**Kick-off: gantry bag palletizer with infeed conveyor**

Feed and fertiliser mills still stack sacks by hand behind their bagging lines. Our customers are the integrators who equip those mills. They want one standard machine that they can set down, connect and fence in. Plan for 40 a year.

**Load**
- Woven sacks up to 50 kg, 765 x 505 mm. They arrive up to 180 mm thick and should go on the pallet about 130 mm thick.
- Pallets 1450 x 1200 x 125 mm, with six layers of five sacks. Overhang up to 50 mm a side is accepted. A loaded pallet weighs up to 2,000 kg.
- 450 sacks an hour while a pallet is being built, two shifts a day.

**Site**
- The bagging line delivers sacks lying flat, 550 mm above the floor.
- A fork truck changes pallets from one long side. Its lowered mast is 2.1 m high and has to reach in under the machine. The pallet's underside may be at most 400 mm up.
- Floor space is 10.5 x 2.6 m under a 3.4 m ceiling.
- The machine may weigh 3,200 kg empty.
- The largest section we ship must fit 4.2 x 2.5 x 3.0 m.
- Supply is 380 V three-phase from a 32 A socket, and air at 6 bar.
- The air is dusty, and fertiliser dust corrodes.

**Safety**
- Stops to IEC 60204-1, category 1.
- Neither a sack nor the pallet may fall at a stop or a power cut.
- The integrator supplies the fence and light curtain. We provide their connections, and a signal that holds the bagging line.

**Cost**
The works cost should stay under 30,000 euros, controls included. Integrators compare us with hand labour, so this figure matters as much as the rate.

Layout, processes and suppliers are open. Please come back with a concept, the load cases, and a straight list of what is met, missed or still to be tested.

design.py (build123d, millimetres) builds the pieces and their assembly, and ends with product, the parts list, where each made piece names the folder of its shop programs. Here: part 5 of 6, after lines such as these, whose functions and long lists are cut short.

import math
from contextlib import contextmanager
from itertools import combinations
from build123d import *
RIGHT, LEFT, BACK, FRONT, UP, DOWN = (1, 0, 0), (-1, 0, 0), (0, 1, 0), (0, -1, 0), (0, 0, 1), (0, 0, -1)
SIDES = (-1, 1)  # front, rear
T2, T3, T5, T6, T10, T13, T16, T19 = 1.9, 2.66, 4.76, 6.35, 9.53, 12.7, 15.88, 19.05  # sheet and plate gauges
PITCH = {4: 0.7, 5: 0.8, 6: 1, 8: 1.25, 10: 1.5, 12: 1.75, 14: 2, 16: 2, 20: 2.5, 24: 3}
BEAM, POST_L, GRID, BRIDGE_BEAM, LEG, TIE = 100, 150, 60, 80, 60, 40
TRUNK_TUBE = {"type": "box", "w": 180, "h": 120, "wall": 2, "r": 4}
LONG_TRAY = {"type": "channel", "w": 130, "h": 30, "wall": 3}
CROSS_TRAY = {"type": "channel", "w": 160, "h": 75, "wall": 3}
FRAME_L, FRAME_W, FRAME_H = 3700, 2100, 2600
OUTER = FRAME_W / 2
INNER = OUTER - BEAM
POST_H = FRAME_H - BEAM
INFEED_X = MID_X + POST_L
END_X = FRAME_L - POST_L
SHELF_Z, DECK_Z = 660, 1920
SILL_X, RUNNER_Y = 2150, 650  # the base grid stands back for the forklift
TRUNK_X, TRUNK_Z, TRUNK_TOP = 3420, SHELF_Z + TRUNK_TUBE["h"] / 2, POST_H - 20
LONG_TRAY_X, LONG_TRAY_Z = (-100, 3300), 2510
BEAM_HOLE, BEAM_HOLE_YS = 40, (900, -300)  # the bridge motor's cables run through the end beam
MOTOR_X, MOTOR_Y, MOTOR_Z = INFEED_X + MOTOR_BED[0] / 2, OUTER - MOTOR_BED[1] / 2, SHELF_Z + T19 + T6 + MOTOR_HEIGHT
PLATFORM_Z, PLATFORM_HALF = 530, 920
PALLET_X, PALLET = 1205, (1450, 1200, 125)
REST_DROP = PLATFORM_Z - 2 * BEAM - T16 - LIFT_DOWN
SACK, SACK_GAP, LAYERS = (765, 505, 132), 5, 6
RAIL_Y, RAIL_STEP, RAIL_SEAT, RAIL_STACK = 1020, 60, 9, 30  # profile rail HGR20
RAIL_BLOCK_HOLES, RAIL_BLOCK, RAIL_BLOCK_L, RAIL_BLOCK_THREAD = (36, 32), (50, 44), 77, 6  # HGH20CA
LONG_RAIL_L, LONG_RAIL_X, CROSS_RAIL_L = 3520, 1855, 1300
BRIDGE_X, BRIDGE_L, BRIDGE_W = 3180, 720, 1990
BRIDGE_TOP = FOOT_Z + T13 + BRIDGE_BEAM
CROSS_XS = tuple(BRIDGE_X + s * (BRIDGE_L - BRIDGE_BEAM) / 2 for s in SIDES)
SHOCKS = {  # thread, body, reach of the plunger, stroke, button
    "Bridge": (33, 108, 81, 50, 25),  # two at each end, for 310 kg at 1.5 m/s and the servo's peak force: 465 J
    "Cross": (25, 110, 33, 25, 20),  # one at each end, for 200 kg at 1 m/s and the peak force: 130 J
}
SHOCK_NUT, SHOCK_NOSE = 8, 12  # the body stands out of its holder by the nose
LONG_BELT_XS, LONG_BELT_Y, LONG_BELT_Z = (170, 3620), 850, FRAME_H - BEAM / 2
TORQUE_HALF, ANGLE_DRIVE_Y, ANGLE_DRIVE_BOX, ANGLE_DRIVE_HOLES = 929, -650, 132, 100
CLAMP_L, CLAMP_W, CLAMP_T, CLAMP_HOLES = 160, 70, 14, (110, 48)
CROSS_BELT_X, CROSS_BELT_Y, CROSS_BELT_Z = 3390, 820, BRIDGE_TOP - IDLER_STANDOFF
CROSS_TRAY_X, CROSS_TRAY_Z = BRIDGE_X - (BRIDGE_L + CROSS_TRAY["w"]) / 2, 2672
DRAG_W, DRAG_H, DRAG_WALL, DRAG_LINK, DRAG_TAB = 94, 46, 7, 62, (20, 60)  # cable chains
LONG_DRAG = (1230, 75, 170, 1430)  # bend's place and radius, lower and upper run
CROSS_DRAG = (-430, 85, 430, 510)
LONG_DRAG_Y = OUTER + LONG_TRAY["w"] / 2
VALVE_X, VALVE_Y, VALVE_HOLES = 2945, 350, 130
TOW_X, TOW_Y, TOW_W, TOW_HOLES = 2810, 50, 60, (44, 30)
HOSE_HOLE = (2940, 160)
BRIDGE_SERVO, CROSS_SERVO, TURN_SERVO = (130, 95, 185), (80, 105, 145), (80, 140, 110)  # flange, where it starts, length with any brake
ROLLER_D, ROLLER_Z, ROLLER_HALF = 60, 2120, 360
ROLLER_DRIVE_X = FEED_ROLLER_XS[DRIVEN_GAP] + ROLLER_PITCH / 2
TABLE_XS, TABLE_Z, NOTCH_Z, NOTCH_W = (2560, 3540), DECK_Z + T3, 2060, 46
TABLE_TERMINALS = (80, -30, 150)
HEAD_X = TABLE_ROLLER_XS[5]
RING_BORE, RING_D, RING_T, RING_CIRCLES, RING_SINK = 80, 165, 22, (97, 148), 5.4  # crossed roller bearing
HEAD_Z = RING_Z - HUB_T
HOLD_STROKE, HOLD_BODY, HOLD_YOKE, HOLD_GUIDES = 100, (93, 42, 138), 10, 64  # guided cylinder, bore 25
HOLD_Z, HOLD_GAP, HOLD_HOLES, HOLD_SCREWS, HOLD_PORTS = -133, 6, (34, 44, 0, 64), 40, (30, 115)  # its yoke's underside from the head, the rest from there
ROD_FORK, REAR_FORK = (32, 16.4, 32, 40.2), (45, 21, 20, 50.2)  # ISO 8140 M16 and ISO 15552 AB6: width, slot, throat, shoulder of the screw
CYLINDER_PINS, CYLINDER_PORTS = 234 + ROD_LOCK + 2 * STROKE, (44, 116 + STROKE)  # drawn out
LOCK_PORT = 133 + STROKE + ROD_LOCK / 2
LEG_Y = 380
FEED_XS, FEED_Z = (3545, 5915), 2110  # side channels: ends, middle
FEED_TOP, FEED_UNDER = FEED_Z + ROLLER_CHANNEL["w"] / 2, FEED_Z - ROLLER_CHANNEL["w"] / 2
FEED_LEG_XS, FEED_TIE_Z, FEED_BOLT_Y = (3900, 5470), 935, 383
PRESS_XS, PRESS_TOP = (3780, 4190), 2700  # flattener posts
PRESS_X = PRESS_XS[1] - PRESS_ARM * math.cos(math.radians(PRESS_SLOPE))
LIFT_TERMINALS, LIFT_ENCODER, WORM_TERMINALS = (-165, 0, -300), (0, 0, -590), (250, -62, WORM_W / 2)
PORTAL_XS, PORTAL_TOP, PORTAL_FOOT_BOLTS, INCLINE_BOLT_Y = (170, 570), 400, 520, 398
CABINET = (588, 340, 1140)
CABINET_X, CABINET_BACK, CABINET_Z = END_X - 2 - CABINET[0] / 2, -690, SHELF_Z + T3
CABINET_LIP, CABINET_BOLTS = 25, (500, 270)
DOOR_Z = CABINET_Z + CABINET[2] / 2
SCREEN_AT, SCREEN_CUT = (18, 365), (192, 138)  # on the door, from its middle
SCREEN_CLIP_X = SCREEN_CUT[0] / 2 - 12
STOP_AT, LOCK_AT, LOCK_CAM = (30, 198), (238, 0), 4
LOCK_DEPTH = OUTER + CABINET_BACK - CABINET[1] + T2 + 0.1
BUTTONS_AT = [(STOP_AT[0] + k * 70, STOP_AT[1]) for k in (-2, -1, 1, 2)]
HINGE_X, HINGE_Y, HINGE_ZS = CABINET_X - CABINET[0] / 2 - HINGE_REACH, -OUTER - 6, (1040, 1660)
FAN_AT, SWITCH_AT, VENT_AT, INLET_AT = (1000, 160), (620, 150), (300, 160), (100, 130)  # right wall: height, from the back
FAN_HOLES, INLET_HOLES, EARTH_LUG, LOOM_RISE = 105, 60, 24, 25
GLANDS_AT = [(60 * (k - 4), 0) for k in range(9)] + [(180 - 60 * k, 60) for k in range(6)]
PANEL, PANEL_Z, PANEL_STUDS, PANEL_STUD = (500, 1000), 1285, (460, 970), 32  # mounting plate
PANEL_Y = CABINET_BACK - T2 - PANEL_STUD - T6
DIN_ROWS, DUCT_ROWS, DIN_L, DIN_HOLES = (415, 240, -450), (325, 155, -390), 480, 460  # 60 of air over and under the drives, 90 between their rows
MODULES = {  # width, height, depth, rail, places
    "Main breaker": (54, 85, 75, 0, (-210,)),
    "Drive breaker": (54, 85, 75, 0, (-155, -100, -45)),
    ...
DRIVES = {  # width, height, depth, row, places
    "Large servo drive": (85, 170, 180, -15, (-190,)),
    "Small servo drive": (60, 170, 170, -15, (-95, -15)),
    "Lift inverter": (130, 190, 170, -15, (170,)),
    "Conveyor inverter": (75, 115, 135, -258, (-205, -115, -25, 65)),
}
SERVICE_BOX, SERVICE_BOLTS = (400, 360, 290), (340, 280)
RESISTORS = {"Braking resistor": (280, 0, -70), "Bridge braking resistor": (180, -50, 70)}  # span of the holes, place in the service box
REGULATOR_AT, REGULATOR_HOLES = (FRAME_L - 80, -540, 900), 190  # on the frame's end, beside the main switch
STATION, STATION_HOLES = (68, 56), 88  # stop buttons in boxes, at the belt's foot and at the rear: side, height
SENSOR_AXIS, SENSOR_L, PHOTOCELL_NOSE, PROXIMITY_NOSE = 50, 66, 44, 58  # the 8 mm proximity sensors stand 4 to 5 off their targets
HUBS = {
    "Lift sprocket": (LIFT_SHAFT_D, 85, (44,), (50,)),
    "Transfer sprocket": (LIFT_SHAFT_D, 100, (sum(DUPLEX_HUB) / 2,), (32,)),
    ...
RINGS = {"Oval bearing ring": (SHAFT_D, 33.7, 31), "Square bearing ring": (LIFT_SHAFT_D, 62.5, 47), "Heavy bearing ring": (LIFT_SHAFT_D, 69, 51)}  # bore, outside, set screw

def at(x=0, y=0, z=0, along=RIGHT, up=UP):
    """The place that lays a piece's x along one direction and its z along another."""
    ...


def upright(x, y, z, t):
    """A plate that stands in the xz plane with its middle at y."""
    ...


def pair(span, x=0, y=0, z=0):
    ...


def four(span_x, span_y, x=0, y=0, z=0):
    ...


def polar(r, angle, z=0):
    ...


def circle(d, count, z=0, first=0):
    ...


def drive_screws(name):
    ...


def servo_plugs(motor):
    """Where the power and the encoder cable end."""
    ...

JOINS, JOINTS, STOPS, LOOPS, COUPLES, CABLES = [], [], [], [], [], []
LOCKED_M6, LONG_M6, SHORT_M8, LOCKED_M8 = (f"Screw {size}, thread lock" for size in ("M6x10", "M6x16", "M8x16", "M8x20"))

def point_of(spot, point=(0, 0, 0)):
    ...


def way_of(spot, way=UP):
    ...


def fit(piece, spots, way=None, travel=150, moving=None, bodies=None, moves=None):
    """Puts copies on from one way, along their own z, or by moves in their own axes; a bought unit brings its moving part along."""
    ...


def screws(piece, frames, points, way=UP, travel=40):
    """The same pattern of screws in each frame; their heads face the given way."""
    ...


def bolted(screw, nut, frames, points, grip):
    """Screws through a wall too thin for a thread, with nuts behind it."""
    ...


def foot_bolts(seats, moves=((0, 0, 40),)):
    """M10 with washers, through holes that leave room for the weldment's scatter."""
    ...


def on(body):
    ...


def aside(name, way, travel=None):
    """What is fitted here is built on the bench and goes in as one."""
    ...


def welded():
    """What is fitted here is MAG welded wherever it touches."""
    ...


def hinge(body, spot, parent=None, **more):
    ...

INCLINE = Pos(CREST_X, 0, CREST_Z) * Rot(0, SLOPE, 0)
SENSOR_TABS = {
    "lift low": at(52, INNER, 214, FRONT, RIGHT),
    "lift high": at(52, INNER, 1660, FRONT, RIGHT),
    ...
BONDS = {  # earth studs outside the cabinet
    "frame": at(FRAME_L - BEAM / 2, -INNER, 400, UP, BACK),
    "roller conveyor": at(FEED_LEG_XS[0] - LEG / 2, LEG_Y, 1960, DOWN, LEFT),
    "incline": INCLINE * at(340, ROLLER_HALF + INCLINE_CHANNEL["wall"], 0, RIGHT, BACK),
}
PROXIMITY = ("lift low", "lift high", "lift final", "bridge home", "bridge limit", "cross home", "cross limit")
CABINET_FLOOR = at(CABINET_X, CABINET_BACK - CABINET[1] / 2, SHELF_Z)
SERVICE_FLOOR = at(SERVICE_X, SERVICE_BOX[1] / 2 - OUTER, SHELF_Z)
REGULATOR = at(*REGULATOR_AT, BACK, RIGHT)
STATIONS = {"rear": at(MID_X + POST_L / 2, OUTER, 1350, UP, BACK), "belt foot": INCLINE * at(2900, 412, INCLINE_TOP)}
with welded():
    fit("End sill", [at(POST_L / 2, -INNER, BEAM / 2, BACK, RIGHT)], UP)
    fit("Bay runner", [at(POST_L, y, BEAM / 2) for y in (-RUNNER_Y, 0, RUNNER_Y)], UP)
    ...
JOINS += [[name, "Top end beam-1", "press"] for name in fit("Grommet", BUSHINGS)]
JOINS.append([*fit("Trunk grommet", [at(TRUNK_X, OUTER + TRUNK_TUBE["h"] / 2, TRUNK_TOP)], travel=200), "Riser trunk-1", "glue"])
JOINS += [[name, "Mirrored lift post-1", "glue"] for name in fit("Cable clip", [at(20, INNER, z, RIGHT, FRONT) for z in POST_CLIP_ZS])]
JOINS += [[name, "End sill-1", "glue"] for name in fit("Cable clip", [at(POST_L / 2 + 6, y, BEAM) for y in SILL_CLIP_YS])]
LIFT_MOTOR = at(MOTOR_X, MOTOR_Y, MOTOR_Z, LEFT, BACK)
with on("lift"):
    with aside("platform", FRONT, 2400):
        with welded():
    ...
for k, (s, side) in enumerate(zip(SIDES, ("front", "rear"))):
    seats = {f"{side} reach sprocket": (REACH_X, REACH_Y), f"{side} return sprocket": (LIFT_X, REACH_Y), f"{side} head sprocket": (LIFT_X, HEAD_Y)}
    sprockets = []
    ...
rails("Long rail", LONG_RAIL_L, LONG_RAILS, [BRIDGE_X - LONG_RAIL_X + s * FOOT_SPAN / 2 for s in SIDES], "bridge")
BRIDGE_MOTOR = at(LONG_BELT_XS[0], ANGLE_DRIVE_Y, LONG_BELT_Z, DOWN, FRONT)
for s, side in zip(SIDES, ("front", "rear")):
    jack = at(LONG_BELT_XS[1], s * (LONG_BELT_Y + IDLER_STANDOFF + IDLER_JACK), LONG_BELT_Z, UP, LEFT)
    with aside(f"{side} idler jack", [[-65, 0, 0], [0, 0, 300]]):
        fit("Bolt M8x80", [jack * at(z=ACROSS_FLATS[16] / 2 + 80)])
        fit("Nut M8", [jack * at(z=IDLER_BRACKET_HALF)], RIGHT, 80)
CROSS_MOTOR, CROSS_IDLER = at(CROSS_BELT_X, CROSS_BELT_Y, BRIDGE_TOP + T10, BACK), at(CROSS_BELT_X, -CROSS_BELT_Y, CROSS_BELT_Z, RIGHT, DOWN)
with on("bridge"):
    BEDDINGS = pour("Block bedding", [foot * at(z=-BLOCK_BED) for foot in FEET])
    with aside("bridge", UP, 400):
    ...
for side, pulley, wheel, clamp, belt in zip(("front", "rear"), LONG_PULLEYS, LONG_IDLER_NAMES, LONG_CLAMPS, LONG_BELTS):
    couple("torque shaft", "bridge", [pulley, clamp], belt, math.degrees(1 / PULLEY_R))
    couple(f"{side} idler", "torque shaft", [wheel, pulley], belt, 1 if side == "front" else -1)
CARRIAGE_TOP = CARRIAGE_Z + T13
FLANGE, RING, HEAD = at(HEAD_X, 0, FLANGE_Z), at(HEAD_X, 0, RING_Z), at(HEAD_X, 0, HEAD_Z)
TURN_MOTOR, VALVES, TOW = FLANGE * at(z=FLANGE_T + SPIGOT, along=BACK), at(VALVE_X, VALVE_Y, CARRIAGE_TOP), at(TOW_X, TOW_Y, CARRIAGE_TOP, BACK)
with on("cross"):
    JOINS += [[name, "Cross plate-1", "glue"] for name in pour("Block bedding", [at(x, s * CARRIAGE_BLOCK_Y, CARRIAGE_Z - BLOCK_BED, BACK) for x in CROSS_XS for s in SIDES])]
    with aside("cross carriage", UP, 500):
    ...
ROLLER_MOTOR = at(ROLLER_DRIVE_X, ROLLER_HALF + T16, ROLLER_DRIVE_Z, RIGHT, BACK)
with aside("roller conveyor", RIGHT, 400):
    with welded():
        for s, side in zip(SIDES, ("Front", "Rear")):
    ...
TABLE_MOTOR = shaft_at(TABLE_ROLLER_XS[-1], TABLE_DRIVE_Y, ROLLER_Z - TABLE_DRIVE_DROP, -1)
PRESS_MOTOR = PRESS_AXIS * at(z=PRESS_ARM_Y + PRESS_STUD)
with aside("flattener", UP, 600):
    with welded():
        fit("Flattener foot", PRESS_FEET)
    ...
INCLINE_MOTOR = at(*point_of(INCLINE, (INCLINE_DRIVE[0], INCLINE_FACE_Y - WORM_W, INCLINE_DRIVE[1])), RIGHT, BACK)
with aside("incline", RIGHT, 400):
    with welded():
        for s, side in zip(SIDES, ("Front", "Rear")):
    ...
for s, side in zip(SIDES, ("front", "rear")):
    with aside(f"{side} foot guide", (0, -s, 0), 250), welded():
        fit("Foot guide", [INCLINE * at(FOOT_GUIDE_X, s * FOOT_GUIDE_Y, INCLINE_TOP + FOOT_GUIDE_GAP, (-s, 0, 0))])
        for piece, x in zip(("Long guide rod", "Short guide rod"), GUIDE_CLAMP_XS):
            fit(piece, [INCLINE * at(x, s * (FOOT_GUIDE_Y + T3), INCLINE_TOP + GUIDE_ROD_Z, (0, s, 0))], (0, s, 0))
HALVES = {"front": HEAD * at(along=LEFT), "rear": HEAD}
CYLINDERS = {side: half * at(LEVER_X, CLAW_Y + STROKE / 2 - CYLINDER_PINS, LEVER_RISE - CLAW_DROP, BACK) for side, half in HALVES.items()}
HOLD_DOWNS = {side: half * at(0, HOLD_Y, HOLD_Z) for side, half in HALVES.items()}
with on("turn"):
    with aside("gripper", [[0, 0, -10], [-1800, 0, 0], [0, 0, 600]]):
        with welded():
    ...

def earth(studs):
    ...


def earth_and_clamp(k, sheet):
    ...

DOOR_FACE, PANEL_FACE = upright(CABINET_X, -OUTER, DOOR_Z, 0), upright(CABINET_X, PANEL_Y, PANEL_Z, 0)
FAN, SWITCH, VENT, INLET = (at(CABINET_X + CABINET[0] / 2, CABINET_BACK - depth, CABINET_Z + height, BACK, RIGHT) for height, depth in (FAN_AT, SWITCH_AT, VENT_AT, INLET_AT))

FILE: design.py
EARTH_STUDS = [at(CABINET_X - 150, CABINET_BACK - T2, 700, UP, FRONT), DOOR_FACE * at(-200, -380, -T2, FRONT, DOWN)]
LOOM_CLAMPS = [at(CABINET_X - CABINET[0] / 2 + T2, CABINET_BACK - 120, 1280, BACK, RIGHT), DOOR_FACE * at(-200, 50, -T2, up=DOWN)]
CABINET_FRONT = upright(CABINET_X, CABINET_BACK - CABINET[1], DOOR_Z, 0)
HINGES = [at(HINGE_X, HINGE_Y, z) for z in HINGE_ZS]
earth(BONDS.values())
with aside("cabinet", [[0, 0, 3], [0, -500, 0]]):
    with welded():
        fit("Cabinet shell", [at(CABINET_X, CABINET_BACK, CABINET_Z, UP, FRONT)])
        fit("Panel standoff", [PANEL_FACE * at(*p, UP, RIGHT) for p in four(*PANEL_STUDS, z=-T6 - PANEL_STUD)], FRONT, 400)
        fit("Cabinet floor", [CABINET_FLOOR], DOWN)
        fit("Cabinet roof", [CABINET_FLOOR * at(z=T3 + CABINET[2])])
        fit("Cabinet rail", [CABINET_FRONT * at(0, s * (CABINET[2] - CABINET_LIP) / 2, -T2) for s in SIDES])
        fit("Hinge pin half", HINGES, LEFT)
        fit("Earth stud", EARTH_STUDS[:1], travel=400)
    earth_and_clamp(0, "Cabinet shell-1")
    JOINS.append([*fit("Door gasket", [CABINET_FRONT]), "Cabinet shell-1", "glue"])
    JOINS.append([*fit("Trunk seal", [upright(TRUNK_X, CABINET_BACK - T2, TRUNK_Z, 0)], moves=[(0, 0, 60), (0, 100, 0), (0, 0, 400)]), "Cabinet shell-1", "glue"])
foot_bolts([CABINET_FLOOR * at(*p) for p in four(*CABINET_BOLTS, z=T3)], moves=[(0, 0, 150), (0, -400, 0)])
with aside("mounting plate", [[0, -20, 0], [0, 0, -20], [0, -400, 0]]):
    fit("Mounting plate", [PANEL_FACE * at(z=-T6)])
    for piece, rows in (("DIN rail", DIN_ROWS), ("Wire duct", DUCT_ROWS)):
        fit(piece, [PANEL_FACE * at(y=row) for row in rows])
        screws("Screw M5x8", [PANEL_FACE * at(y=row) for row in rows], pair(DIN_HOLES, z=1), travel=60)
    for piece, (_, _, _, row, xs) in MODULES.items():
        JOINS += [[name, f"DIN rail-{row + 1}", "snap"] for name in fit(piece, [PANEL_FACE * at(x, DIN_ROWS[row]) for x in xs])]
    for piece, (_, _, _, row, xs) in DRIVES.items():
        fit(piece, [PANEL_FACE * at(x, row) for x in xs])
        screws("Screw M5x10", [PANEL_FACE], drive_screws(piece))
screws(LOCKED_M8, [PANEL_FACE], four(*PANEL_STUDS))
fit("Cabinet fan", [FAN * at(z=-T2 - 25)], moves=[(0, 0, -30), (-400, 0, 0)])
fit("Vent filter", [VENT * at(z=-T2 - 12)], moves=[(0, 0, -30), (-400, 0, 0)])
screws("Screw M4x10", [FAN, VENT], four(FAN_HOLES, FAN_HOLES))
fit("Main switch knob", [SWITCH], travel=40)
fit("Main switch", [SWITCH * at(z=-T2, up=DOWN)], moves=[(0, 0, 15), (-100, 0, 0), (0, 0, 20), (-300, 0, 0)])
fit("Mains inlet", [INLET], travel=60)
bolted("Screw M4x10", "Nut M4", [INLET], four(INLET_HOLES, INLET_HOLES, z=4), 4 + T2)
screws("Cable gland", [CABINET_FLOOR], [(*p, 0) for p in GLANDS_AT], DOWN)
fit("Gland nut", [CABINET_FLOOR * at(*p, T3) for p in GLANDS_AT], moves=[(0, 0, 40), (0, -400, 0)])
SCREEN, LOCK = DOOR_FACE * at(*SCREEN_AT), DOOR_FACE * at(*LOCK_AT)
hinge("door", at(HINGE_X, HINGE_Y, DOOR_Z, RIGHT, DOWN), range=[0, 178], after={"door lock": 90}, lifts_off=True)
with on("door"), aside("door", [[0, 0, 19], [-8.5, 0, 0], [0, -400, 0]]):
    with welded():
        fit("Cabinet door", [DOOR_FACE])
        fit("Hinge socket half", HINGES, FRONT)
        fit("Earth stud", EARTH_STUDS[1:])
    earth_and_clamp(1, "Cabinet door-1")
    fit("Touch panel", [SCREEN])
    JOINS.append([*fit("Touch panel glass", [SCREEN * at(z=4)]), "Touch panel-1", "glue"])
    clips = [SCREEN * at(s * SCREEN_CLIP_X, 0, -32, (s, 0, 0), DOWN) for s in SIDES]
    fit("Touch panel clip", clips, travel=40)
    screws("Screw M4x10", clips, [(0, 0, 3)])
    for piece, contacts, spots in (("Emergency stop", "Stop contact block", [STOP_AT]), ("Push button", "Contact block", BUTTONS_AT)):
        screws(piece, [DOOR_FACE], [(*p, 0) for p in spots])
        screws(contacts, [DOOR_FACE], [(*p, -T2) for p in spots], DOWN, 20)
    fit("Door lock case", [LOCK], moving="Door lock handle", bodies=[hinge("door lock", LOCK, range=[0, 90])])
    screws("Lock nut", [LOCK], [(0, 0, -T2)], DOWN)
    with on("door lock"):
        fit("Lock tongue", [LOCK * at(z=-LOCK_DEPTH - LOCK_CAM)], DOWN, 40)
        screws(LONG_M6, [LOCK], [(0, 0, -LOCK_DEPTH - LOCK_CAM)], DOWN)

with aside("service box", FRONT, 500):
    with welded():
        fit("Service hood", [SERVICE_FLOOR * at(z=T6)])
        fit("Service side", [SERVICE_FLOOR * at(s * (SERVICE_BOX[0] / 2 - T2), 0, T6, (0, s, 0), (s, 0, 0)) for s in SIDES])
        fit("Service floor", [SERVICE_FLOOR], DOWN)
foot_bolts([SERVICE_FLOOR * at(*p) for p in four(*SERVICE_BOLTS, z=T6)], moves=[(0, 0, 60), (0, 600, 0)])
for piece, (span, x, y) in RESISTORS.items():
    fit(piece, [SERVICE_FLOOR * at(x, y, T6)], moves=[(0, 0, 15), (0, 600, 0)])
    fit("Screw M5x8", [SERVICE_FLOOR * at(*p) for p in pair(span, x, y, T6 + 3)], moves=[(0, 0, 25), (0, 600, 0)])
fit("Air regulator", [REGULATOR])
screws("Screw M5x8", [REGULATOR], pair(REGULATOR_HOLES, z=3))
fit("Stop station", [pad * at(z=T6) for pad in STATIONS.values()])
screws("Screw M5x8", STATIONS.values(), pair(STATION_HOLES, z=T6 + 3))
screws("Station stop button", STATIONS.values(), [(0, 0, T6 + STATION[1])])

HOSE_CLAMP = at(FRAME_L - BEAM / 2, -150, SHELF_Z)
JOINS.append([*fit("Cable clamp", [HOSE_CLAMP]), "Cross member-2", "glue"])


# ---------------------------------------------------------------- pallet and sacks
def layer(k):
    """Three sacks across and two along; every second layer is turned round."""
    length, width, height = SACK
    frame = at(PALLET_X, 0, PLATFORM_Z + PALLET[2] + (k + 0.5) * height, LEFT if k % 2 else RIGHT)
    return ([frame * at(n * (width + SACK_GAP), -(width + SACK_GAP) / 2, 0, BACK) for n in (-1, 0, 1)]
            + [frame * at(s * (length + SACK_GAP) / 2, (length + SACK_GAP) / 2) for s in SIDES])


with on("lift"):
    below = fit("Pallet", [at(PALLET_X, 0, PLATFORM_Z)], FRONT, 1800) * 5
    JOINS += [[below[0], bearer, "rests"] for bearer in BEARERS]
    for k in range(LAYERS + 1):
        sacks = fit("Sack", layer(k)[:5 if k < LAYERS else 1], FRONT, 1800)
        for sack, under in zip(sacks, ((4,), (3, 4), (3,), (2, 1), (0, 1))):
            JOINS += [[sack, name, "rests"] for name in dict.fromkeys(below[n] for n in under)]
        below = sacks


# ================================================================ cables and hoses but for the loops that hang free
# They are tied to the members that they follow; the ties are left out
def lead(d, *route, finish="black rubber"):
    """A cable along straight runs with rounded corners. A name in the route is the body that holds it from there on;
    a dict changes only some of the last point's coordinates, and its r sets the bend."""
    body, knots, point = "frame", [], None
    for item in route:
        if isinstance(item, str):
            body = item
            continue
        change = item if isinstance(item, dict) else dict(zip("xyz", item))
        point = Vector([change[axis] if axis in change else getattr(point, axis.upper()) for axis in "xyz"])
        if not knots or (point - knots[-1][1]).length > 0.01:
            knots.append((body, point, change.get("r", 4.5 * d)))
    runs = [b[1] - a[1] for a, b in zip(knots, knots[1:])]
    through = []
    for (body, point, r), before, after in zip(knots, runs[:1] + runs, runs + runs[-1:]):
        back = min(r * math.tan(math.radians(before.get_angle(after) / 2)), 0.49 * before.length, 0.49 * after.length)
        for run, reach in ((before, -back), (after, back)) if back > 0.5 else ((after, 0),):
            through.append([body, point_of(Pos(point + run.normalized() * reach)), way_of(Pos(), run.normalized())])
    CABLES.append({"d": d, "finish": finish, "through": through})


def to(**change):
    return change


# ---------------------------------------------------------------- on the mounting plate
WIRE_DEPTH, SIDE_RUN = 40, DIN_L / 2 + 25


def terminal(piece, k=0, side=1, shift=0):
    """A device's terminal on its upper or lower edge, in line with a slot of the duct, and the point in that duct."""
    width, height, _, row, xs = (MODULES | DRIVES)[piece]
    x, edge = 20 * round(xs[k] / 20 + shift), (DIN_ROWS[row] if piece in MODULES else row) + side * (height / 2 - (piece in DRIVES))
    duct = min((duct for duct in DUCT_ROWS if side * (duct - edge) > 0), key=lambda duct: abs(duct - edge))
    return [(min(max(x, xs[k] - width / 2 + 1), xs[k] + width / 2 - 1), edge, WIRE_DEPTH), (x, duct, WIRE_DEPTH)]


def to_side(end, side):
    return [point_of(PANEL_FACE, p) for p in (*end, (side * SIDE_RUN, *end[1][1:]))]


def wire(d, a, b, colour):
    side = 1 if colour == "blue" else -1  # control wires run down the right side, power down the left
    ends = [to_side(end, side)[:2 if a[1][1] == b[1][1] else 3] for end in (a, b)]
    lead(d, *ends[0], *ends[1][::-1], finish=f"{colour} plastic")


AMPLIFIERS = [(piece, k) for piece in DRIVES for k in range(len(DRIVES[piece][4]))]
for n, (piece, k) in enumerate(AMPLIFIERS):
    breaker = ("servo" not in piece) + ("Conveyor" in piece)
    edge = -1 if "Conveyor" in piece else 1  # the lower row is wired from below
    wire(5, terminal("Drive breaker", breaker, -1), terminal(piece, k, edge, -1), "black")
    wire(3, terminal("PLC", 0, -1, n - 4), terminal(piece, k, edge, 1), "blue")
    if "inverter" in piece:
        wire(5, terminal(piece, k, -1), terminal("Terminal row", 0, 1, 2 * k + 3 if "Conveyor" in piece else -8), "black")
    wire(3, terminal("Safety relay", 0, -1), terminal(piece, k, edge, edge < 0), "blue")
for k in range(3):
    wire(5, terminal("Contactor", 1, -1), terminal("Drive breaker", k, -1), "black")
for k, way in enumerate((-5, -4, -3, -2, 10)):
    wire(3, terminal("PLC", 0, 1, k + 1), terminal("Relay", k), "blue")
    wire(3, terminal("Relay", k, -1), terminal("Terminal row", 0, 1, way), "blue")
wire(5, terminal("Lift inverter", 0, -1, 2), terminal("Terminal row", 0, 1, -9), "black")
wire(5, terminal("Large servo drive", 0, 1, 0.5), terminal("Terminal row", 0, 1, -6), "black")
wire(5, terminal("Main breaker", 0, -1), terminal("Contactor", 0, -1), "black")
wire(5, terminal("Contactor", 0, -1, 1), terminal("Contactor", 1, -1), "black")
wire(5, terminal("Main breaker", 0, -1, 1), terminal("Control breaker", 0), "black")
wire(4, terminal("Control breaker", 0, -1), terminal("Power supply", 0, -1, 1), "black")
wire(3, terminal("Power supply", 0, -1, -1), terminal("Control breaker", 1), "blue")
wire(4, terminal("Drive breaker", 1, -1, 1), terminal("Control breaker", 2), "black")
for contactor, way in (("Lift brake contactor", -7), ("Belt brake contactor", 8)):
    wire(4, terminal("Control breaker", 2, -1), terminal(contactor, 0, -1, -1), "black")
    wire(4, terminal(contactor, 0, -1), terminal("Terminal row", 0, 1, way), "black")
    wire(4, terminal("PLC", 0, 1, 5), terminal(contactor, 0, -1, 1), "blue")
for piece in ("Large servo drive", "Small servo drive"):
    wire(3, terminal("Control breaker", 1, -1), terminal(piece, 0, 1, 1), "blue")
wire(3, terminal("Safety relay", 0, -1), terminal("Terminal row", 0, 1, 2), "blue")
for load in (terminal("PLC", 0, 1, -4), terminal("Safety relay", 0, -1), terminal("Terminal row", 0, 1, -1), terminal("Relay", 3, -1)):
    wire(3, terminal("Control breaker", 1, -1), load, "blue")
wire(3, terminal("Safety relay", 0, -1), terminal("Terminal row", 0, 1), "blue")
for coil in (terminal("Contactor", 0, -1), terminal("Contactor", 1, -1, -1), terminal("PLC", 0, 1, -2), *(terminal("Relay", k, -1) for k in (0, 1, 2, 4))):
    wire(3, terminal("Safety relay", 0, -1), coil, "blue")
wire(5, terminal("PLC", 0, -1, 4), terminal("Terminal row", 0, 1, 1), "blue")

WALL_X = CABINET_X + CABINET[0] / 2 - 25
ROW_Y, ROW_Z = PANEL_Y - 20, PANEL_Z + DIN_ROWS[2] - MODULES["Terminal row"][1] / 2
BREAKER_TOP = point_of(PANEL_FACE, (MODULES["Main breaker"][4][0], DIN_ROWS[0] + MODULES["Main breaker"][1] / 2, WIRE_DEPTH))
lead(12, point_of(INLET, (0, 0, -25)), to(x=WALL_X - 120), to(z=880), (WALL_X, CABINET_BACK - SWITCH_AT[1], 1010), point_of(SWITCH, (0, -28, -25)))
lead(12, point_of(SWITCH, (0, 28, -25)), to(z=1480), to(x=WALL_X - 120, y=PANEL_Y - 150, z=1620), to(z=1785), to(x=BREAKER_TOP[0]), to(y=BREAKER_TOP[1] - 60), BREAKER_TOP)
EARTH = "green plastic"
lead(5, point_of(INLET, (15, 0, -25)), to(x=CABINET_X + 190), to(y=ROW_Y, z=ROW_Z - 50), to(z=ROW_Z), finish=EARTH)
SHELL_EARTH, DOOR_EARTH = (point_of(stud, (EARTH_LUG, 0, 4)) for stud in EARTH_STUDS)
lead(5, (SHELL_EARTH[0], ROW_Y, ROW_Z), to(z=ROW_Z - 65), to(y=SHELL_EARTH[1], z=SHELL_EARTH[2] + 20), SHELL_EARTH, finish=EARTH)
# The door's earth wire has a loop that lets the door open fully.
lead(4, SHELL_EARTH, to(x=DOOR_EARTH[0], y=CABINET_BACK - 80), to(y=CABINET_BACK - 240, z=700), to(z=830), to(y=DOOR_EARTH[1] + 60), to(z=720),
     "door", to(y=DOOR_EARTH[1]), DOOR_EARTH, finish=EARTH)
for depth, colour in ((-10, "red"), (-18, "blue")):
    lead(2, *to_side(terminal("Control breaker", 1, -1), 1), point_of(FAN, (0, -120, depth)), point_of(FAN, (0, -60, depth)), finish=f"{colour} plastic")
DOOR_DEVICES = [(terminal("Safety relay", 0, -1), STOP_AT, 45 + T2), (terminal("PLC", 0, 1, -3), SCREEN_AT, 32)] + [(terminal("PLC", 0, 1, -1), p, 45 + T2) for p in BUTTONS_AT]
for k, (end, spot, depth) in enumerate(DOOR_DEVICES):
    x, y, z = point_of(DOOR_FACE, (*spot, -depth))
    fixed, moving = (point_of(Pos(*polar(4.5, 60 * k)) * clamp, (0, 0, LOOM_RISE)) for clamp in LOOM_CLAMPS)
    lead(4, *to_side(end, -1), to(x=fixed[0], y=fixed[1], z=fixed[2] + 80), fixed, to(z=1000, r=80),
         "door", to(x=moving[0], y=moving[1], r=80), moving, to(z=moving[2] + 40), to(y=y + 40, z=z), to(x=x), to(y=y), finish="blue plastic")


# ---------------------------------------------------------------- through the trunk to the gantry
LONG_RUN_Z, CROSS_RUN_Z = LONG_TRAY_Z + LONG_TRAY["wall"] + DRAG_H / 2, CROSS_TRAY_Z + CROSS_TRAY["wall"] + DRAG_H / 2


def lane(k):
    return (-33, -22, -13, -4, 5, 13, 23, 33)[k]


def trunk(k, y, source=None):
    """From a servo drive's underside, or else the terminal row, to the foot of the riser."""
    x = TRUNK_X - 72 + 10 * k
    if not source:
        return [(x, ROW_Y, ROW_Z), to(z=TRUNK_Z), to(y=y)]
    piece, n, shift = source
    _, height, depth, row, xs = DRIVES[piece]
    return [point_of(PANEL_FACE, (xs[n] + shift, row - height / 2 + 1, depth - 15)), to(z=1000), to(x=x, z=TRUNK_Z + 100), to(z=TRUNK_Z), to(y=y)]


def to_bridge():
    bend, r = LONG_DRAG[:2]
    return [to(z=LONG_RUN_Z), to(x=bend - r, r=r), to(z=LONG_RUN_Z + 2 * r, r=r), "bridge", to(x=bend + LONG_DRAG[3] - 40)]


def to_carriage(k):
    bend, r = CROSS_DRAG[:2]
    return [*to_bridge(), to(x=CROSS_TRAY_X + lane(k)), to(y=200, z=CROSS_RUN_Z), to(y=bend - r, r=r), to(z=CROSS_RUN_Z + 2 * r, r=r), "cross", to(y=TOW_Y - 20)]


def tail(name, slack=50):
    """The last two points of a sensor's cable."""
    end = (PROXIMITY_NOSE if name in PROXIMITY else PHOTOCELL_NOSE) - SENSOR_L
    return [point_of(SENSOR_TABS[name], (SENSOR_AXIS, 0, z)) for z in (end - slack, end)]


def plug(frame, motor, k):
    x, y, z = servo_plugs(motor)[k]
    return [point_of(frame, (x + reach, y, z)) for reach in (80, 0)]


COIL_R, COIL_STEP, COIL_TOP, COIL_LEAD = 165, 8, 150, 42  # the innermost hose, from hose to hose, over the head, a turn


def hose_coil(k, end):
    """Winds down round the turn housing up to this angle; it closes and opens like a clock spring as the head turns."""
    return [point_of(HEAD, polar(COIL_R + COIL_STEP * k, angle, COIL_TOP - COIL_LEAD * angle / 360)) for angle in range(180, end + 1, 60)]


for k, d in enumerate((9, 7)):  # power with any brake, encoder
    s, offset = SIDES[k], 11 * k - 5
    lead(d + 1 - k, *trunk(k, LONG_DRAG_Y + 6 * s, ("Large servo drive", 0, 15 * s)), to(z=LONG_TRAY_Z - 6, r=30),  # under the tray, out of the cable chain's way
         to(x=-70 - 12 * k), to(y=OUTER - 20), to(y=BEAM_HOLE_YS[0] + offset, z=LONG_BELT_Z), to(x=BEAM / 2 + offset), to(y=BEAM_HOLE_YS[1]), to(z=POST_H - 50),
         to(x=LONG_BELT_XS[0], y=-420), *plug(BRIDGE_MOTOR * at(0, 0, ANGLE_DRIVE_BOX / 2, DOWN, RIGHT), BRIDGE_SERVO, k))
    cross_plug, turn_plug = plug(CROSS_MOTOR, CROSS_SERVO, k), plug(TURN_MOTOR, TURN_SERVO, k)
    lead(d - k, *trunk(2 + k, LONG_DRAG_Y + lane(6 + k), ("Small servo drive", 0, 15 * s)), *to_bridge(), to(x=2950), to(x=3100, y=BRIDGE_W / 2 + 6 + 9 * k),
         to(x=CROSS_BELT_X), to(z=cross_plug[0][2]), cross_plug[1])
    lead(d - 1, *trunk(4 + k, LONG_DRAG_Y + lane(2 + k), ("Small servo drive", 1, 15 * s)), *to_carriage(2 + k), to(y=turn_plug[0][1] - 9 * k), to(x=HEAD_X, z=2900),
         to(z=turn_plug[0][2]), turn_plug[1])
VALVE_FACE, AIR = VALVE_Y - 45, "red plastic"
lead(8, *trunk(6, LONG_DRAG_Y + lane(1)), *to_carriage(1), to(y=175), to(x=VALVE_X - 20, z=CARRIAGE_TOP + 52), to(y=VALVE_FACE))
HOSE_EYE = point_of(HOSE_CLAMP, (0, 0, LOOM_RISE))
lead(12, point_of(REGULATOR, (82, 16, 35)), to(y=-370), to(x=HOSE_EYE[0], y=-270, z=HOSE_EYE[2]), HOSE_EYE, to(y=-50), to(x=TRUNK_X + TRUNK_TUBE["w"] / 2 + 40, y=80, z=TRUNK_Z + 68),
     to(x=TRUNK_X - TRUNK_TUBE["w"] / 2 - 7), to(y=LONG_DRAG_Y + lane(0)), *to_carriage(0), to(y=190), to(x=VALVE_X - 35, z=CARRIAGE_TOP + 52), to(y=VALVE_FACE), finish=AIR)
for k, name in enumerate(("cross home", "cross limit")):
    below, end = tail(name)
    lead(5, *trunk(7 + k, LONG_DRAG_Y + lane(4 + k)), *to_bridge(), to(x=CROSS_XS[0] + BRIDGE_BEAM / 2 + 3 + 6 * k), to(y=OUTER - 20, z=BRIDGE_TOP + 12),
         to(y=below[1] + 28 if k else 830), to(z=below[2]), to(y=below[1] + 50 * (1 - k)), below, end)
lead(5, *trunk(9, OUTER + 30), to(z=POST_H - 10), to(x=tail("bridge home")[1][0], y=INNER - SENSOR_AXIS), tail("bridge home")[1])
# Two hoses and the reed switches' cable go to each claw's cylinder, in a loose coil that lets the head turn.
CYLINDER_LINES = [(8, CYLINDER_PORTS[0], 55, -20, AIR), (4, sum(CYLINDER_PORTS) / 2, 30, 0, "black rubber"), (8, CYLINDER_PORTS[1], 55, 20, AIR)]
for k, (side, (d, port, out, beside, finish)) in enumerate((side, line) for side in HALVES for line in CYLINDER_LINES):
    coil = hose_coil(k + 3, 480 if side == "front" else 660)
    lead(d, "cross", (HOSE_HOLE[0] + 22.5 - 9 * k, VALVE_FACE, CARRIAGE_TOP + 34), to(y=HOSE_HOLE[1], r=30), to(z=HEAD_Z + 140), "turn", *coil,
         *[point_of(HALVES[side], (x, beside, z)) for x, z in ((195, 70), (180, -40))], *[point_of(CYLINDERS[side], (port, y, 0)) for y in (out + 9 * d, out)], finish=finish)
# Three more branch on the gripper plate: two to the hold-down cylinders, and one with the supply's air to the rod locks.
for k in range(3):
    branch = point_of(HEAD, polar(135 + 9 * k, 300, 50))
    coil = hose_coil(k, 600)
    lead(6, "cross", (HOSE_HOLE[0] + 9 - 9 * k, VALVE_FACE, CARRIAGE_TOP + 24), to(y=HOSE_HOLE[1] + 8, r=20), to(z=HEAD_Z + 130), "turn", *coil, branch, finish=AIR)
    for side, half in HALVES.items():
        angles = {"front": (255, 215), "rear": (335, 375)}[side]
        round_hub = [point_of(HEAD, polar(135 + 9 * k, angle, 25)) for angle in angles]
        if k < 2:
            down = [point_of(HOLD_DOWNS[side], p) for p in ((110 + 9 * k, 0, 25 - HOLD_Z), (110 + 9 * k, 0, HOLD_PORTS[k]), (HOLD_BODY[0] / 2 + 15, 0, HOLD_PORTS[k]))]
        else:
            down = [point_of(half, (195, 40, z)) for z in (25, -35)] + [point_of(CYLINDERS[side], (LOCK_PORT, y, 0)) for y in (95, 45)]
        lead(6, "turn", branch, *round_hub, *down, finish=AIR)

# ---------------------------------------------------------------- through the glands
UNDER_SHELF = SHELF_Z - BEAM - 12


def gland(k, drop, beside=0):
    """From the terminal row down through a gland."""
    x, y, _ = point_of(CABINET_FLOOR, (*GLANDS_AT[k], 0))
    return [(CABINET_X + 0.7 * GLANDS_AT[k][0] + beside, ROW_Y, ROW_Z), to(z=ROW_Z - 60), (x + beside, y, CABINET_Z + 60), to(z=drop, r=80)]


for (span, x, y), k, drop in zip(RESISTORS.values(), (0, 14), (450, 500)):
    end = point_of(SERVICE_FLOOR, (x + span / 2 - 35, y + 30, 60))
    lead(10, *gland(k, drop, -2.5), to(x=end[0], y=-630, r=80), to(z=end[2]), end)
    lead(5, *gland(k, drop + 20, 5.5), to(x=end[0] - 30, y=-640, r=80), to(z=end[2]), to(y=end[1]))  # thermal cut-out
for beside, end in ((-3, (70, 60, 35)), (3, (82, -20, 20))):  # dump valve, pressure sensor
    x, y, z = point_of(REGULATOR, end)
    lead(5, *gland(12, 500, beside), to(y=-700, r=80), to(y=-600, z=UNDER_SHELF), to(x=END_X + 20 + beside), to(y=-400), to(z=z), to(x=x), to(y=y))
behind, end = tail("lift final", 70)
lead(5, *gland(13, 490, -3), to(y=-700, r=80), to(y=-520, z=UNDER_SHELF), to(x=INFEED_X - 48), to(y=4 - INNER), to(z=4), to(y=-606), to(x=SILL_X + 130), to(x=SILL_X + GRID + 20, z=BEAM + 4),
     to(x=POST_L / 2), to(y=4 - INNER), to(x=20, z=200), to(z=1400), to(x=behind[0], y=behind[1], z=1540), behind, end)
x, y, z = point_of(STATIONS["rear"], (0, STATION[0] / 2, T6 + 25))
lead(6, *gland(13, 500, 3), to(y=-700, r=80), to(y=-510, z=UNDER_SHELF), to(x=INFEED_X + 20), to(y=160), to(z=SHELF_Z + 30), to(x=INFEED_X - 15), to(y=INNER - 5, z=SHELF_Z + 5),
     to(z=z), to(x=INFEED_X + 25), to(y=y), to(x=x))
for d, k, beside, end in ((14, 1, 0, LIFT_TERMINALS), (7, 2, -4, (LIFT_TERMINALS[0], 30, LIFT_TERMINALS[2] - 30))):  # lift motor, brake
    x, y, z = point_of(LIFT_MOTOR, end)
    lead(d, *gland(k, 400 + 20 * k, beside), to(y=-680, r=80), to(y=-500, z=UNDER_SHELF), to(y=y), to(z=z), to(x=x))
lead(7, *gland(2, 440, 4), to(y=-680, r=80), to(y=-500, z=UNDER_SHELF), to(y=250), to(x=MOTOR_X), to(z=MOTOR_Z), point_of(LIFT_MOTOR, LIFT_ENCODER))
for k, name in enumerate(("pallet", "stack top", "overhang")):
    behind, end = tail(name)
    climb = [to(z=SHELF_Z + 30), to(x=INFEED_X - 25), to(y=math.copysign(INNER - 5, end[1]), z=SHELF_Z + 5), to(z=end[2]), to(y=behind[1])] if k else [to(z=end[2])]
    lead(5, *gland(3, 470, 5.5 * (k - 1)), to(y=-700, r=80), to(y=-560, z=UNDER_SHELF), to(y=-400), to(x=behind[0] if not k else INFEED_X + 10), to(y=(end[1], -300, 180)[k]), *climb, end)
for k, name in enumerate(("lift low", "lift high", "bridge limit")):
    behind, end = tail(name, 70)
    climb = [[to(x=behind[0], y=behind[1], z=140), behind], [to(y=INNER - 4), to(x=20, z=200), to(z=1400), to(x=behind[0], y=behind[1], z=1540), behind],
             [to(y=INNER - 4), to(z=1830), to(x=125, z=1900), to(y=INNER - 45, z=2030), to(z=2460), to(x=behind[0], y=behind[1])]][k]
    lead(5, *gland(4, 480, 5.5 * (k - 1)), to(y=-700, r=80), to(y=-540, z=UNDER_SHELF), to(x=INFEED_X - 30 - 6 * k), to(y=4 - INNER), to(z=4), to(y=-600 + 6 * k),
         to(x=SILL_X + 130), to(x=SILL_X + GRID + 20, z=BEAM + 4), to(x=POST_L / 2 + 6 * k), to(y=800), *climb, end, finish="#c9c6b4 plastic")


def to_conveyor(k):
    """Down to the base, across, up the rear post and into the rear side channel."""
    x = END_X + 5 + (0, 9.5, 19, 27, 33, 39, -8, -14, -22, -31)[k]
    return [*gland((5, 6, 7, 8, 8, 8, 9, 9, 10, 11)[k], 540, (2 < k < 8) * 5.5 * (k % 3 - 1)), (x, -900, 260), to(z=BEAM + 8), to(y=INNER - 6), to(z=DECK_Z - BEAM - 8), to(y=420 + 9 * k),
            to(x=FRAME_L + 30), to(z=FEED_UNDER + 14 + 6 * k), to(x=FRAME_L + 130, y=FEED_BOLT_Y + 5)]


def from_above(frame, rise=90):
    x, y, z = point_of(frame, WORM_TERMINALS)
    return [(x, y, z + rise), (x, y, z)]


BESIDE_LEGS = LEG_Y + LEG / 2 + 8
lead(9, *to_conveyor(0), to(x=ROLLER_DRIVE_X), to(x=ROLLER_DRIVE_X + 100, y=BESIDE_LEGS), *from_above(ROLLER_MOTOR, 110))
lead(9, *to_conveyor(1)[:-2], to(z=PRESS_TOP - 40), to(x=PRESS_X), "flattener swing", *from_above(PRESS_MOTOR, 160))
INCLINE_PLUG = point_of(INCLINE_MOTOR, (WORM_TERMINALS[0], WORM_TERMINALS[1] + 30, WORM_TERMINALS[2] + 42))
lead(10, *to_conveyor(2), to(x=FEED_XS[1] - 200), to(x=FEED_XS[1] - 100, y=BESIDE_LEGS), *[point_of(INCLINE, (x, BESIDE_LEGS, z)) for x, z in ((-130, 110), (PORTAL_XS[1], 110), (PORTAL_XS[1], PORTAL_TOP))],
     (INCLINE_PLUG[0], INCLINE_PLUG[1] + 100, INCLINE_PLUG[2]), INCLINE_PLUG)
lead(5, *to_conveyor(3)[:-2], to(z=2150), *tail("flattener"))
below, end = tail("table")
lead(5, *to_conveyor(4)[:-4], to(y=end[1] + 50), to(x=FRAME_L + 25), to(z=NOTCH_Z + 10), to(x=end[0]), to(z=below[2]), below, end)
x, y, z = point_of(TABLE_MOTOR, TABLE_TERMINALS)
lead(9, *to_conveyor(8)[:-4], to(y=y), to(x=FRAME_L + 25), to(z=z), to(x=x))
lead(9, *to_conveyor(9), to(x=FEED_XS[1] - 200), to(x=FEED_XS[1] - 100, y=BESIDE_LEGS),
     *[point_of(INCLINE, p) for p in ((-90, BESIDE_LEGS, -78), (250, BESIDE_LEGS + 7, -78), (420, BESIDE_LEGS + 7, -43), (520, 390, -43), (2650, 390, -43), (2800, 490, -20))],
     *[point_of(STATIONS["belt foot"], (0, STATION[0] / 2 + reach, T6 + 25)) for reach in (50, 0)])
lead(5, *to_conveyor(5), to(x=FEED_XS[1] - 200), to(x=FEED_XS[1] - 100, y=BESIDE_LEGS),
     *[point_of(INCLINE, p) for p in ((-90, BESIDE_LEGS, -85), (250, BESIDE_LEGS + 7, -85), (420, BESIDE_LEGS + 7, -50), (520, 390, -50), (2100, 390, -50), (2250, 482, 0))], *tail("belt foot"))


def bond(name):
    return [point_of(BONDS[name], (EARTH_LUG + reach, 0, rise)) for reach, rise in ((50, 12), (0, 4))]


lead(5, *gland(9, 520, 5.5), *bond("frame"), finish=EARTH)
lead(5, *to_conveyor(6)[:-2], *bond("roller conveyor"), finish=EARTH)
lead(5, *to_conveyor(7), to(x=FEED_XS[1] - 200), to(x=FEED_XS[1] - 100, y=BESIDE_LEGS),
     *[point_of(INCLINE, p) for p in ((-90, BESIDE_LEGS, -92), (400, BESIDE_LEGS + 13, -92), (450, BESIDE_LEGS + 13, -20))], *bond("incline"), finish=EARTH)


# ================================================================ materials and bought parts
STEEL, SHEET, C45, S355 = "mild steel S235", "steel DC01", "steel C45", "structural steel S355"
WHITE, YELLOW, RED, BLUE, DARK = "#e9eae4 paint", "#f2cf0a paint", "#c23a3c paint", "#5b93ad paint", "#33383a paint"
MADE = {
    (STEEL, WHITE): """End sill, Bay runner, Bay tie, Bay sill, Infeed runner, Lift post, Mirrored lift post, End post, Cross member, Cabinet member, Side member,
        Front bearing plate, Rear bearing plate, Reach cheek, Thread boss, Guard standoff, Transfer guard back,
        Floor lug, Cabinet bearer, Shelf bearer, Motor bed, Deck bearer, Deck sheet, Top beam, Top end beam, Beam cap, Brace, Axle cheek, Fascia, Guide bar,
        Idler bracket, Slide strip, Bearing pad, Torque bracket, Lift stop, Long rail pad, Transfer standoff, Sensor tab, Platform beam, Pallet bearer,
        Platform end beam, Beam sleeve, Rest pad, Wheel holder, Table side, Table front, Table back, Table lug, Front conveyor side, Rear conveyor side, Leg cap,
        Conveyor leg, Leg foot, Leg tie, Leg beam, Conveyor stay, Conveyor drive plate,
        Splice plate, Front incline side, Rear incline side, Bed tie, Slider bed, Tall leg, Middle leg,
        Short leg, Cross brace, Take-up lug, Take-up plate, Panel standoff, Service floor,
        Chain keeper, Reach stop, Pallet guide, Shock stop, Table drive plate, Regulator bracket, Station pad""",
    (S355, WHITE): "Hanger plate, Anchor lug, Reach lug, Tail lug",
    (S355, DARK): "Chain yoke",
    (SHEET, WHITE): "Cabinet shell, Cabinet floor, Cabinet roof, Cabinet rail, Cabinet door, Service hood, Service side, Chain trough, Roller drive guard",
    (STEEL, YELLOW): "Level trunk, Riser trunk, Cross tray, Tray end, Bridge tow arm, Cross tow arm, Sack stop",
    (SHEET, YELLOW): "Transfer guard, Front foot guard, Rear foot guard, Narrow guard, Wide guard, Valve cover half, Valve cover end",
    (STEEL, RED): """End stop, Bridge tray beam, Bridge end beam, Bridge beam, Bridge foot, Bridge dog, Cross rail pad, Servo plate, Idler plate, Idler lug, Cross plate,
        Bridge boss, Bridge shock holder, Cross shock holder, Hold-down bracket, Cross dog, Gripper plate, Gripper end, Cylinder lug, Turn stop, Claw lever""",
    (S355, RED): "Claw shaft",
    ("stainless steel 304", "stainless steel"): "Tine, Hold-down plate",
    (STEEL, BLUE): """Low side guide, High side guide, Mirrored high side guide, Guide flare, Guide rib, Guide stiffener,
        Flattener foot, Flattener post, Pivot post, Post sleeve, Post cap, Flattener beam, Portal tie,
        Jack lug, Pivot sleeve, Flattener arm, Torque standoff, Portal foot, Portal post, Portal beam, Incline drive plate, Incline standoff, Foot guide,
        Long guide rod, Short guide rod, Rod holder""",
    (STEEL, DARK): "Strip bracket, Long tray, Incline guard, Drum tube, Drum disc",
    (STEEL, "#4b483d paint"): "Flattener drum, Flattener disc",
    (S355, "bright steel"): "Flattener shaft, Drive stub, Drum stub",
    ("alloy steel 42CrMo4", WHITE): "Front lift shaft, Rear lift shaft",
    ("alloy steel 42CrMo4", "blackened steel"): "Sprocket axle",
    (C45, "blackened steel"): "Chain anchor, Long spacer, Short spacer, Front torque shaft, Rear torque shaft, Turn flange, Turn hub, Stop sleeve, Pivot bar",
    ("aluminium 6061-T6", "anodised aluminium"): "Turn housing",
    (STEEL, "bright steel"): "Motor shim, Holder shim",
    ("aluminium 6061-T6", "aluminium"): "Mounting plate",
}
SAME_AS = {"Post cap": "Leg cap", "Portal tie": "Leg beam", "Take-up lug": "Jack lug", "Idler lug": "Jack lug", "Guard standoff": "Incline standoff", "Bridge boss": "Thread boss"}


def threads(d, spots, way, depth, male=False, pitch=None):
    return [{"male": male, "d": d, "pitch": pitch or PITCH[d], "from": list(p), "to": list(Vector(p) + Vector(way) * depth)} for p in spots]


def axial(d, z0, z1, male=False, pitch=None):
    return threads(d, [(0, 0, z0)], UP, z1 - z0, male, pitch)


def hub_threads(name):
    bore, outside, _, places = HUBS[name]
    return threads(8, [(0, bore / 2, z) for z in places], BACK, (outside - bore) / 2)


def ring_threads(name):
    bore, outside, z = RINGS[name]
    return threads(6, [(0, bore / 2, z)], BACK, (outside - bore) / 2)


def unit(name, material, finish, grams=None, tapped=None, **more):
    entry = {"bought": name, "material": material, "finish": finish, "grams": grams, "threads": tapped, **more}
    return {key: value for key, value in entry.items() if value}


LIFT_UNIT = "cycloidal geared brake motor 4 kW 380 V 1440 rpm, 71:1, output 1700 N m, with encoder and brake 40 N m"
BRIDGE_UNIT = "servo motor 1.5 kW 3000 rpm with absolute encoder, spring brake 8 N m and right-angle planetary gearbox 8:1"
CROSS_UNIT = "servo motor 750 W 3000 rpm with absolute encoder, spring brake 2.5 N m and planetary gearbox 10:1"
TURN_UNIT = "servo motor 750 W 3000 rpm with absolute encoder and planetary gearbox 50:1"
ROLLER_UNIT = "worm geared motor size 63, long shaft, 0.75 kW 380 V 1400 rpm, 7.5:1"
PRESS_UNIT = "worm geared motor size 63, hollow shaft, 0.75 kW 380 V 1400 rpm, 30:1"
INCLINE_UNIT = "worm geared motor size 63, long shaft, 1.1 kW 380 V 1400 rpm, 20:1, with spring brake 10 N m"
CYLINDER_UNIT = "ISO air cylinder 50 x 125 with spring-applied rod lock 1400 N, clevises, flow controls and reed switches, 1178 N at 6 bar"
HOLD_UNIT = "guided air cylinder 25 x 100 with flow controls, 295 N at 6 bar"
TABLE_UNIT = "flanged spur geared motor, shaft 18, 0.2 kW 380 V 1400 rpm, 7.5:1"
SQUARE_UNIT, HEAVY_UNIT, OVAL_UNIT = "square flange bearing UCF210", "square flange unit with spherical roller bearing 22210, static 108 kN", "oval flange bearing UCFL205"
LONG_GUIDEWAY, CROSS_GUIDEWAY = (f"profile rail size 20 with two blocks, {length} long, holes {RAIL_STEP} apart" for length in (LONG_RAIL_L, CROSS_RAIL_L))
TURN_BEARING = "sealed crossed roller bearing 80 x 165 x 22 with mounting holes, static 50.9 kN"
HEAD_WHEEL, IDLER_WHEEL = "idler sprocket ANSI 80, 17 teeth, on a double-row ball bearing 3206", "toothed idler HTD 8M, 32 teeth, on two ball bearings"
STUD_ROLLER, DOOR_HINGE, DOOR_LOCK = "stud track roller 62 x 24, M16", "weld-on lift-off hinge 12 x 72 with leaves", "quarter-turn handle lock for cabinets"
GROOVED, SPROCKETED, LINKING = (f"conveyor roller 60 x 720 on ball bearings, {kind}" for kind in ("two grooves", "two sprockets ANSI 40", "two grooves and two sprockets"))

STOP_UNIT, BUTTON_UNIT = "emergency stop button 22 mm, twist release, with contact block 2 NC", "flush push button 22 mm with contact block 1 NO"
STATION_UNIT = "emergency stop button in a box IP65, twist release, 2 NC"
HEAVY_CHAIN = "roller chain ANSI 80H, 25.4 mm pitch, 93 kN"
BEDDING = "steel-filled epoxy resin for bedding machine rails"
BRIGHT, BLACK, ZINC, GREY = "bright steel", "blackened steel", "zinc steel", "light grey plastic"
BOUGHT = {
    "Lift gearmotor case": unit(LIFT_UNIT, "cast iron", "#24404f paint", 78000),
    "Lift gearmotor output": unit(LIFT_UNIT, "steel", BRIGHT, 3600),
    "Bridge gearmotor case": unit(BRIDGE_UNIT, "aluminium", DARK, 14000, threads(8, four(ANGLE_DRIVE_HOLES, ANGLE_DRIVE_HOLES), UP, 14)),
    "Bridge gearmotor output": unit(BRIDGE_UNIT, "steel", BRIGHT, 700, hub_threads("Bridge gearmotor output")),
    "Cross gearmotor case": unit(CROSS_UNIT, "aluminium", DARK, 7500),
    "Cross gearmotor output": unit(CROSS_UNIT, "steel", BRIGHT, 600),
    "Turn gearmotor case": unit(TURN_UNIT, "aluminium", DARK, 9500),
    "Turn gearmotor output": unit(TURN_UNIT, "steel", BRIGHT, 600),
    "Roller gearmotor case": unit(ROLLER_UNIT, "aluminium", DARK, 16000),
    "Roller gearmotor output": unit(ROLLER_UNIT, "steel", BRIGHT, 1250),
    "Flattener gearmotor case": unit(PRESS_UNIT, "aluminium", DARK, 16000),
    "Flattener gearmotor output": unit(PRESS_UNIT, "steel", BRIGHT, 680, hub_threads("Flattener gearmotor output")),
    "Incline gearmotor case": unit(INCLINE_UNIT, "aluminium", DARK, 21000),
    "Incline gearmotor output": unit(INCLINE_UNIT, "steel", BRIGHT, 1500),
    "Cylinder barrel": unit(CYLINDER_UNIT, "aluminium", "anodised aluminium", 1350),
    "Cylinder rod": unit(CYLINDER_UNIT, "steel", "chrome", 950),
    "Hold-down cylinder": unit(HOLD_UNIT, "aluminium", "anodised aluminium", 1150),
    "Hold-down rod": unit(HOLD_UNIT, "steel", "chrome", 900, threads(6, pair(HOLD_SCREWS), UP, HOLD_YOKE)),
    "Table gearmotor case": unit(TABLE_UNIT, "aluminium", DARK, 6000),
    "Table gearmotor output": unit(TABLE_UNIT, "steel", BRIGHT, 300),
    "Valve bank": unit("valve bank, three bistable 5/2 double-solenoid valves, 24 V 2 W, one of them on a plate with pilot-operated check valves and hand release", "aluminium", "anodised aluminium", 1700),
    "Air regulator": unit("air filter regulator G3/8 with lockable hand valve, monitored 24 V 3 W dump and soft-start valve, gauge and pressure sensor, 6 bar", "aluminium", "anodised aluminium", 1700),
    "Stop station": unit(STATION_UNIT, "PA6", "yellow plastic", 160, axial(22, STATION[1] - 14, STATION[1], pitch=1.5)),
    "Station stop button": unit(STATION_UNIT, "PA6", "red plastic", 40, axial(22, -13, 0, True, 1.5)),
    "Square bearing housing": unit(SQUARE_UNIT, "cast iron", "#2c4450 paint", 2200),
    "Square bearing ring": unit(SQUARE_UNIT, "bearing steel", BRIGHT, 420, ring_threads("Square bearing ring")),
    "Heavy bearing housing": unit(HEAVY_UNIT, "cast iron", "#2c4450 paint", 3900),
    "Heavy bearing ring": unit(HEAVY_UNIT, "bearing steel", BRIGHT, 720, ring_threads("Heavy bearing ring")),
    "Oval bearing housing": unit(OVAL_UNIT, "cast iron", "#2c4450 paint", 535),
    "Oval bearing ring": unit(OVAL_UNIT, "bearing steel", BRIGHT, 100, ring_threads("Oval bearing ring")),
    "Turn bearing outer ring": unit(TURN_BEARING, "bearing steel", "ground steel", 1480),
    "Turn bearing inner ring": unit(TURN_BEARING, "bearing steel", "ground steel", 1120, threads(5, circle(RING_CIRCLES[0], 10), UP, RING_T)),
    "Pivot bush": unit("flanged bronze bush 20 x 25 x 20", "sintered bronze", "bronze"),
    "Clevis bush": unit("wrapped composite plain bush 16 x 18 x 15", "steel", "bronze"),
    "Long rail": unit(LONG_GUIDEWAY, "bearing steel", BLACK),
    "Long rail block": unit(LONG_GUIDEWAY, "bearing steel", BLACK, 300, threads(5, four(*RAIL_BLOCK_HOLES, z=RAIL_STACK), DOWN, RAIL_BLOCK_THREAD)),
    "Cross rail": unit(CROSS_GUIDEWAY, "bearing steel", BLACK),
    "Cross rail block": unit(CROSS_GUIDEWAY, "bearing steel", BLACK, 300, threads(5, four(*RAIL_BLOCK_HOLES, z=RAIL_STACK), DOWN, RAIL_BLOCK_THREAD)),
    "Guide roller stud": unit(STUD_ROLLER, "steel", BRIGHT, None, axial(16, -20, 0, True)),
    "Guide roller": unit(STUD_ROLLER, "bearing steel", BLACK),
    "Head sprocket": unit(HEAD_WHEEL, C45, BLACK),
    "Head sprocket race": unit(HEAD_WHEEL, "bearing steel", BRIGHT),
    "Lift sprocket": unit("sprocket ANSI 80, 17 hardened teeth, bore 50, keyway", C45, BLACK, None, hub_threads("Lift sprocket")),
    "Transfer sprocket": unit("duplex sprocket ANSI 80H-2, 25 hardened teeth, bore 50, keyway", C45, BLACK, None, hub_threads("Transfer sprocket")),
    "Motor sprocket": unit("duplex sprocket ANSI 80H-2, 17 hardened teeth, bore 50, keyway", C45, BLACK, None, hub_threads("Motor sprocket")),
    "Roller drive sprocket": unit("sprocket ANSI 40, 15 teeth, bore 25, keyway", C45, BLACK, None, hub_threads("Roller drive sprocket")),
    "Incline sprocket": unit("sprocket ANSI 60, 15 teeth, bore 25, keyway", C45, BLACK, None, hub_threads("Incline sprocket")),
    "Table sprocket": unit("sprocket ANSI 40, 15 teeth, bore 18, keyway", C45, BLACK, None, hub_threads("Table sprocket")),
    "Torque coupling": unit("rigid sleeve coupling, bore 25, keyway", C45, BLACK, None, hub_threads("Torque coupling")),
    "Lift coupling": unit("rigid sleeve coupling, bore 50, 220 long, keyway", C45, BLACK, None, hub_threads("Lift coupling")),
    "Front lift chains": unit(HEAVY_CHAIN + ", matched lengths of 87, 167 and 87 links, left", "steel", BLACK),
    "Rear lift chains": unit(HEAVY_CHAIN + ", matched lengths of 87, 167 and 87 links, right", "steel", BLACK),
    "Transfer chain": unit("duplex roller chain ANSI 80H-2, 25.4 mm pitch, 186 kN, 82 links", "steel", BLACK),
    "Incline chain": unit("roller chain ANSI 60, 19.05 mm pitch, 78 links", "steel", BLACK),
    "Roller drive chain": unit("roller chain ANSI 40, 12.7 mm pitch, 58 links", "steel", BLACK),
    "Chain loop": unit("roller chain ANSI 40, 12.7 mm pitch, 30 links", "steel", BLACK),
    "Belt pulley": unit("timing pulley HTD 8M, 32 teeth, 30 mm belt, bore 25, keyway", C45, BRIGHT, None, hub_threads("Belt pulley")),
    "Idler pulley": unit(IDLER_WHEEL, "steel", BRIGHT),
    "Idler sleeve": unit(IDLER_WHEEL, "steel", BRIGHT),
    "Bridge belt": unit("timing belt HTD 8M, 30 wide, steel cord, open, 7150 long", "rubber", "black rubber", flexible=True),
    "Cross belt": unit("timing belt HTD 8M, 30 wide, steel cord, open, 3530 long", "rubber", "black rubber", flexible=True),
    "Belt clamp": unit("clamping plate for HTD 8M-30", "aluminium", "aluminium", None, threads(8, four(*CLAMP_HOLES), DOWN, CLAMP_T)),
    "Table belt": unit("round polyurethane drive belt 6 mm, 92 Shore A, 315 long", "rubber", "black rubber", flexible=True),
    "Table chain": unit("roller chain ANSI 40, 12.7 mm pitch, 36 links", "steel", BLACK),
    "Drum lagging": unit("crowned rubber drum lagging, 3 thick, 690 wide", "rubber", "black rubber"),
    "Incline belt": unit("conveyor belt 650 x 4 with 24 cleats 10 x 10, hot spliced, 7310 long", "rubber", "black rubber", flexible=True),
    **{piece: unit(name, "steel", ZINC, grams) for piece, name, grams in (("Table roller", GROOVED, 2400), ("Feed roller", SPROCKETED, 2900), ("Link roller", LINKING, 2900))},
    **{piece + " roller axle": unit(name, "steel", BRIGHT, 980, axial(8, -ROLLER_HALF, 20 - ROLLER_HALF) + axial(8, ROLLER_HALF - 20, ROLLER_HALF))
       for piece, name in (("Table", GROOVED), ("Feed", SPROCKETED), ("Link", LINKING))},
    "Key 8": unit("parallel key DIN6885 A 8 x 7 x 28", C45, BRIGHT),
    "Key 14": unit("parallel key DIN6885 A 14 x 9 x 100", C45, BRIGHT),
    "Key 6": unit("parallel key DIN6885 A 6 x 6 x 28", C45, BRIGHT),
    "Long key": unit("parallel key DIN6885 A 8 x 7 x 56", C45, BRIGHT),
    "Buffer": unit("rubber buffer 30 x 30 with an M8 stud", "rubber", "black rubber", None, axial(8, -16, 0, True)),
    **{f"{kind} shock absorber": unit(f"hydraulic shock absorber M{d} x 1.5, stroke {stroke}, {joules} J", "steel", BLACK, grams, axial(d, -body, 0, True, 1.5))
       for (kind, (d, body, _, stroke, _)), joules, grams in zip(SHOCKS.items(), (330, 136), (630, 290))},
    **{f"{kind} shock nut": unit(f"lock nut M{d} x 1.5", "steel", BLACK, None, axial(d, 0, SHOCK_NUT, pitch=1.5)) for kind, (d, *_) in SHOCKS.items()},
    **{f"{seat} bedding": unit(BEDDING, "resin", "dark grey plastic") for seat in ("Long rail", "Cross rail", "Block")},
    "Rest foot": unit("steel levelling foot M20, base 80", "steel", ZINC, None, axial(20, 35 - REST_DROP, 30, True)),
    **{piece: unit(f"shoulder screw ISO7379 16 x {length:.0f}, M12", "steel", BLACK, None, axial(12, -length - 18, -length, True))
       for piece, length in (("Pivot screw", ROD_FORK[3]), ("Rear pivot screw", REAR_FORK[3]))},
    "Button screw M6x10": {"bought": "ISO7380 M6x10", "finish": BLACK},
    "Pivot washer": unit("hardened washer EN 14399-6, 17 x 30 x 4", "steel", BLACK),
    "Rear pivot washer": unit("hardened spacer washer 17 x 30 x 5", "steel", BLACK),
    "Lock washer": unit("wedge-locking washer pair DIN 25201 for M10, 10.7 x 21 x 2.5", "steel", ZINC),
    "Thick washer": unit("hardened clamping washer 13 x 40 x 6", "steel", BLACK),
    "Pivot nut": {"bought": "ISO7040 M12"},
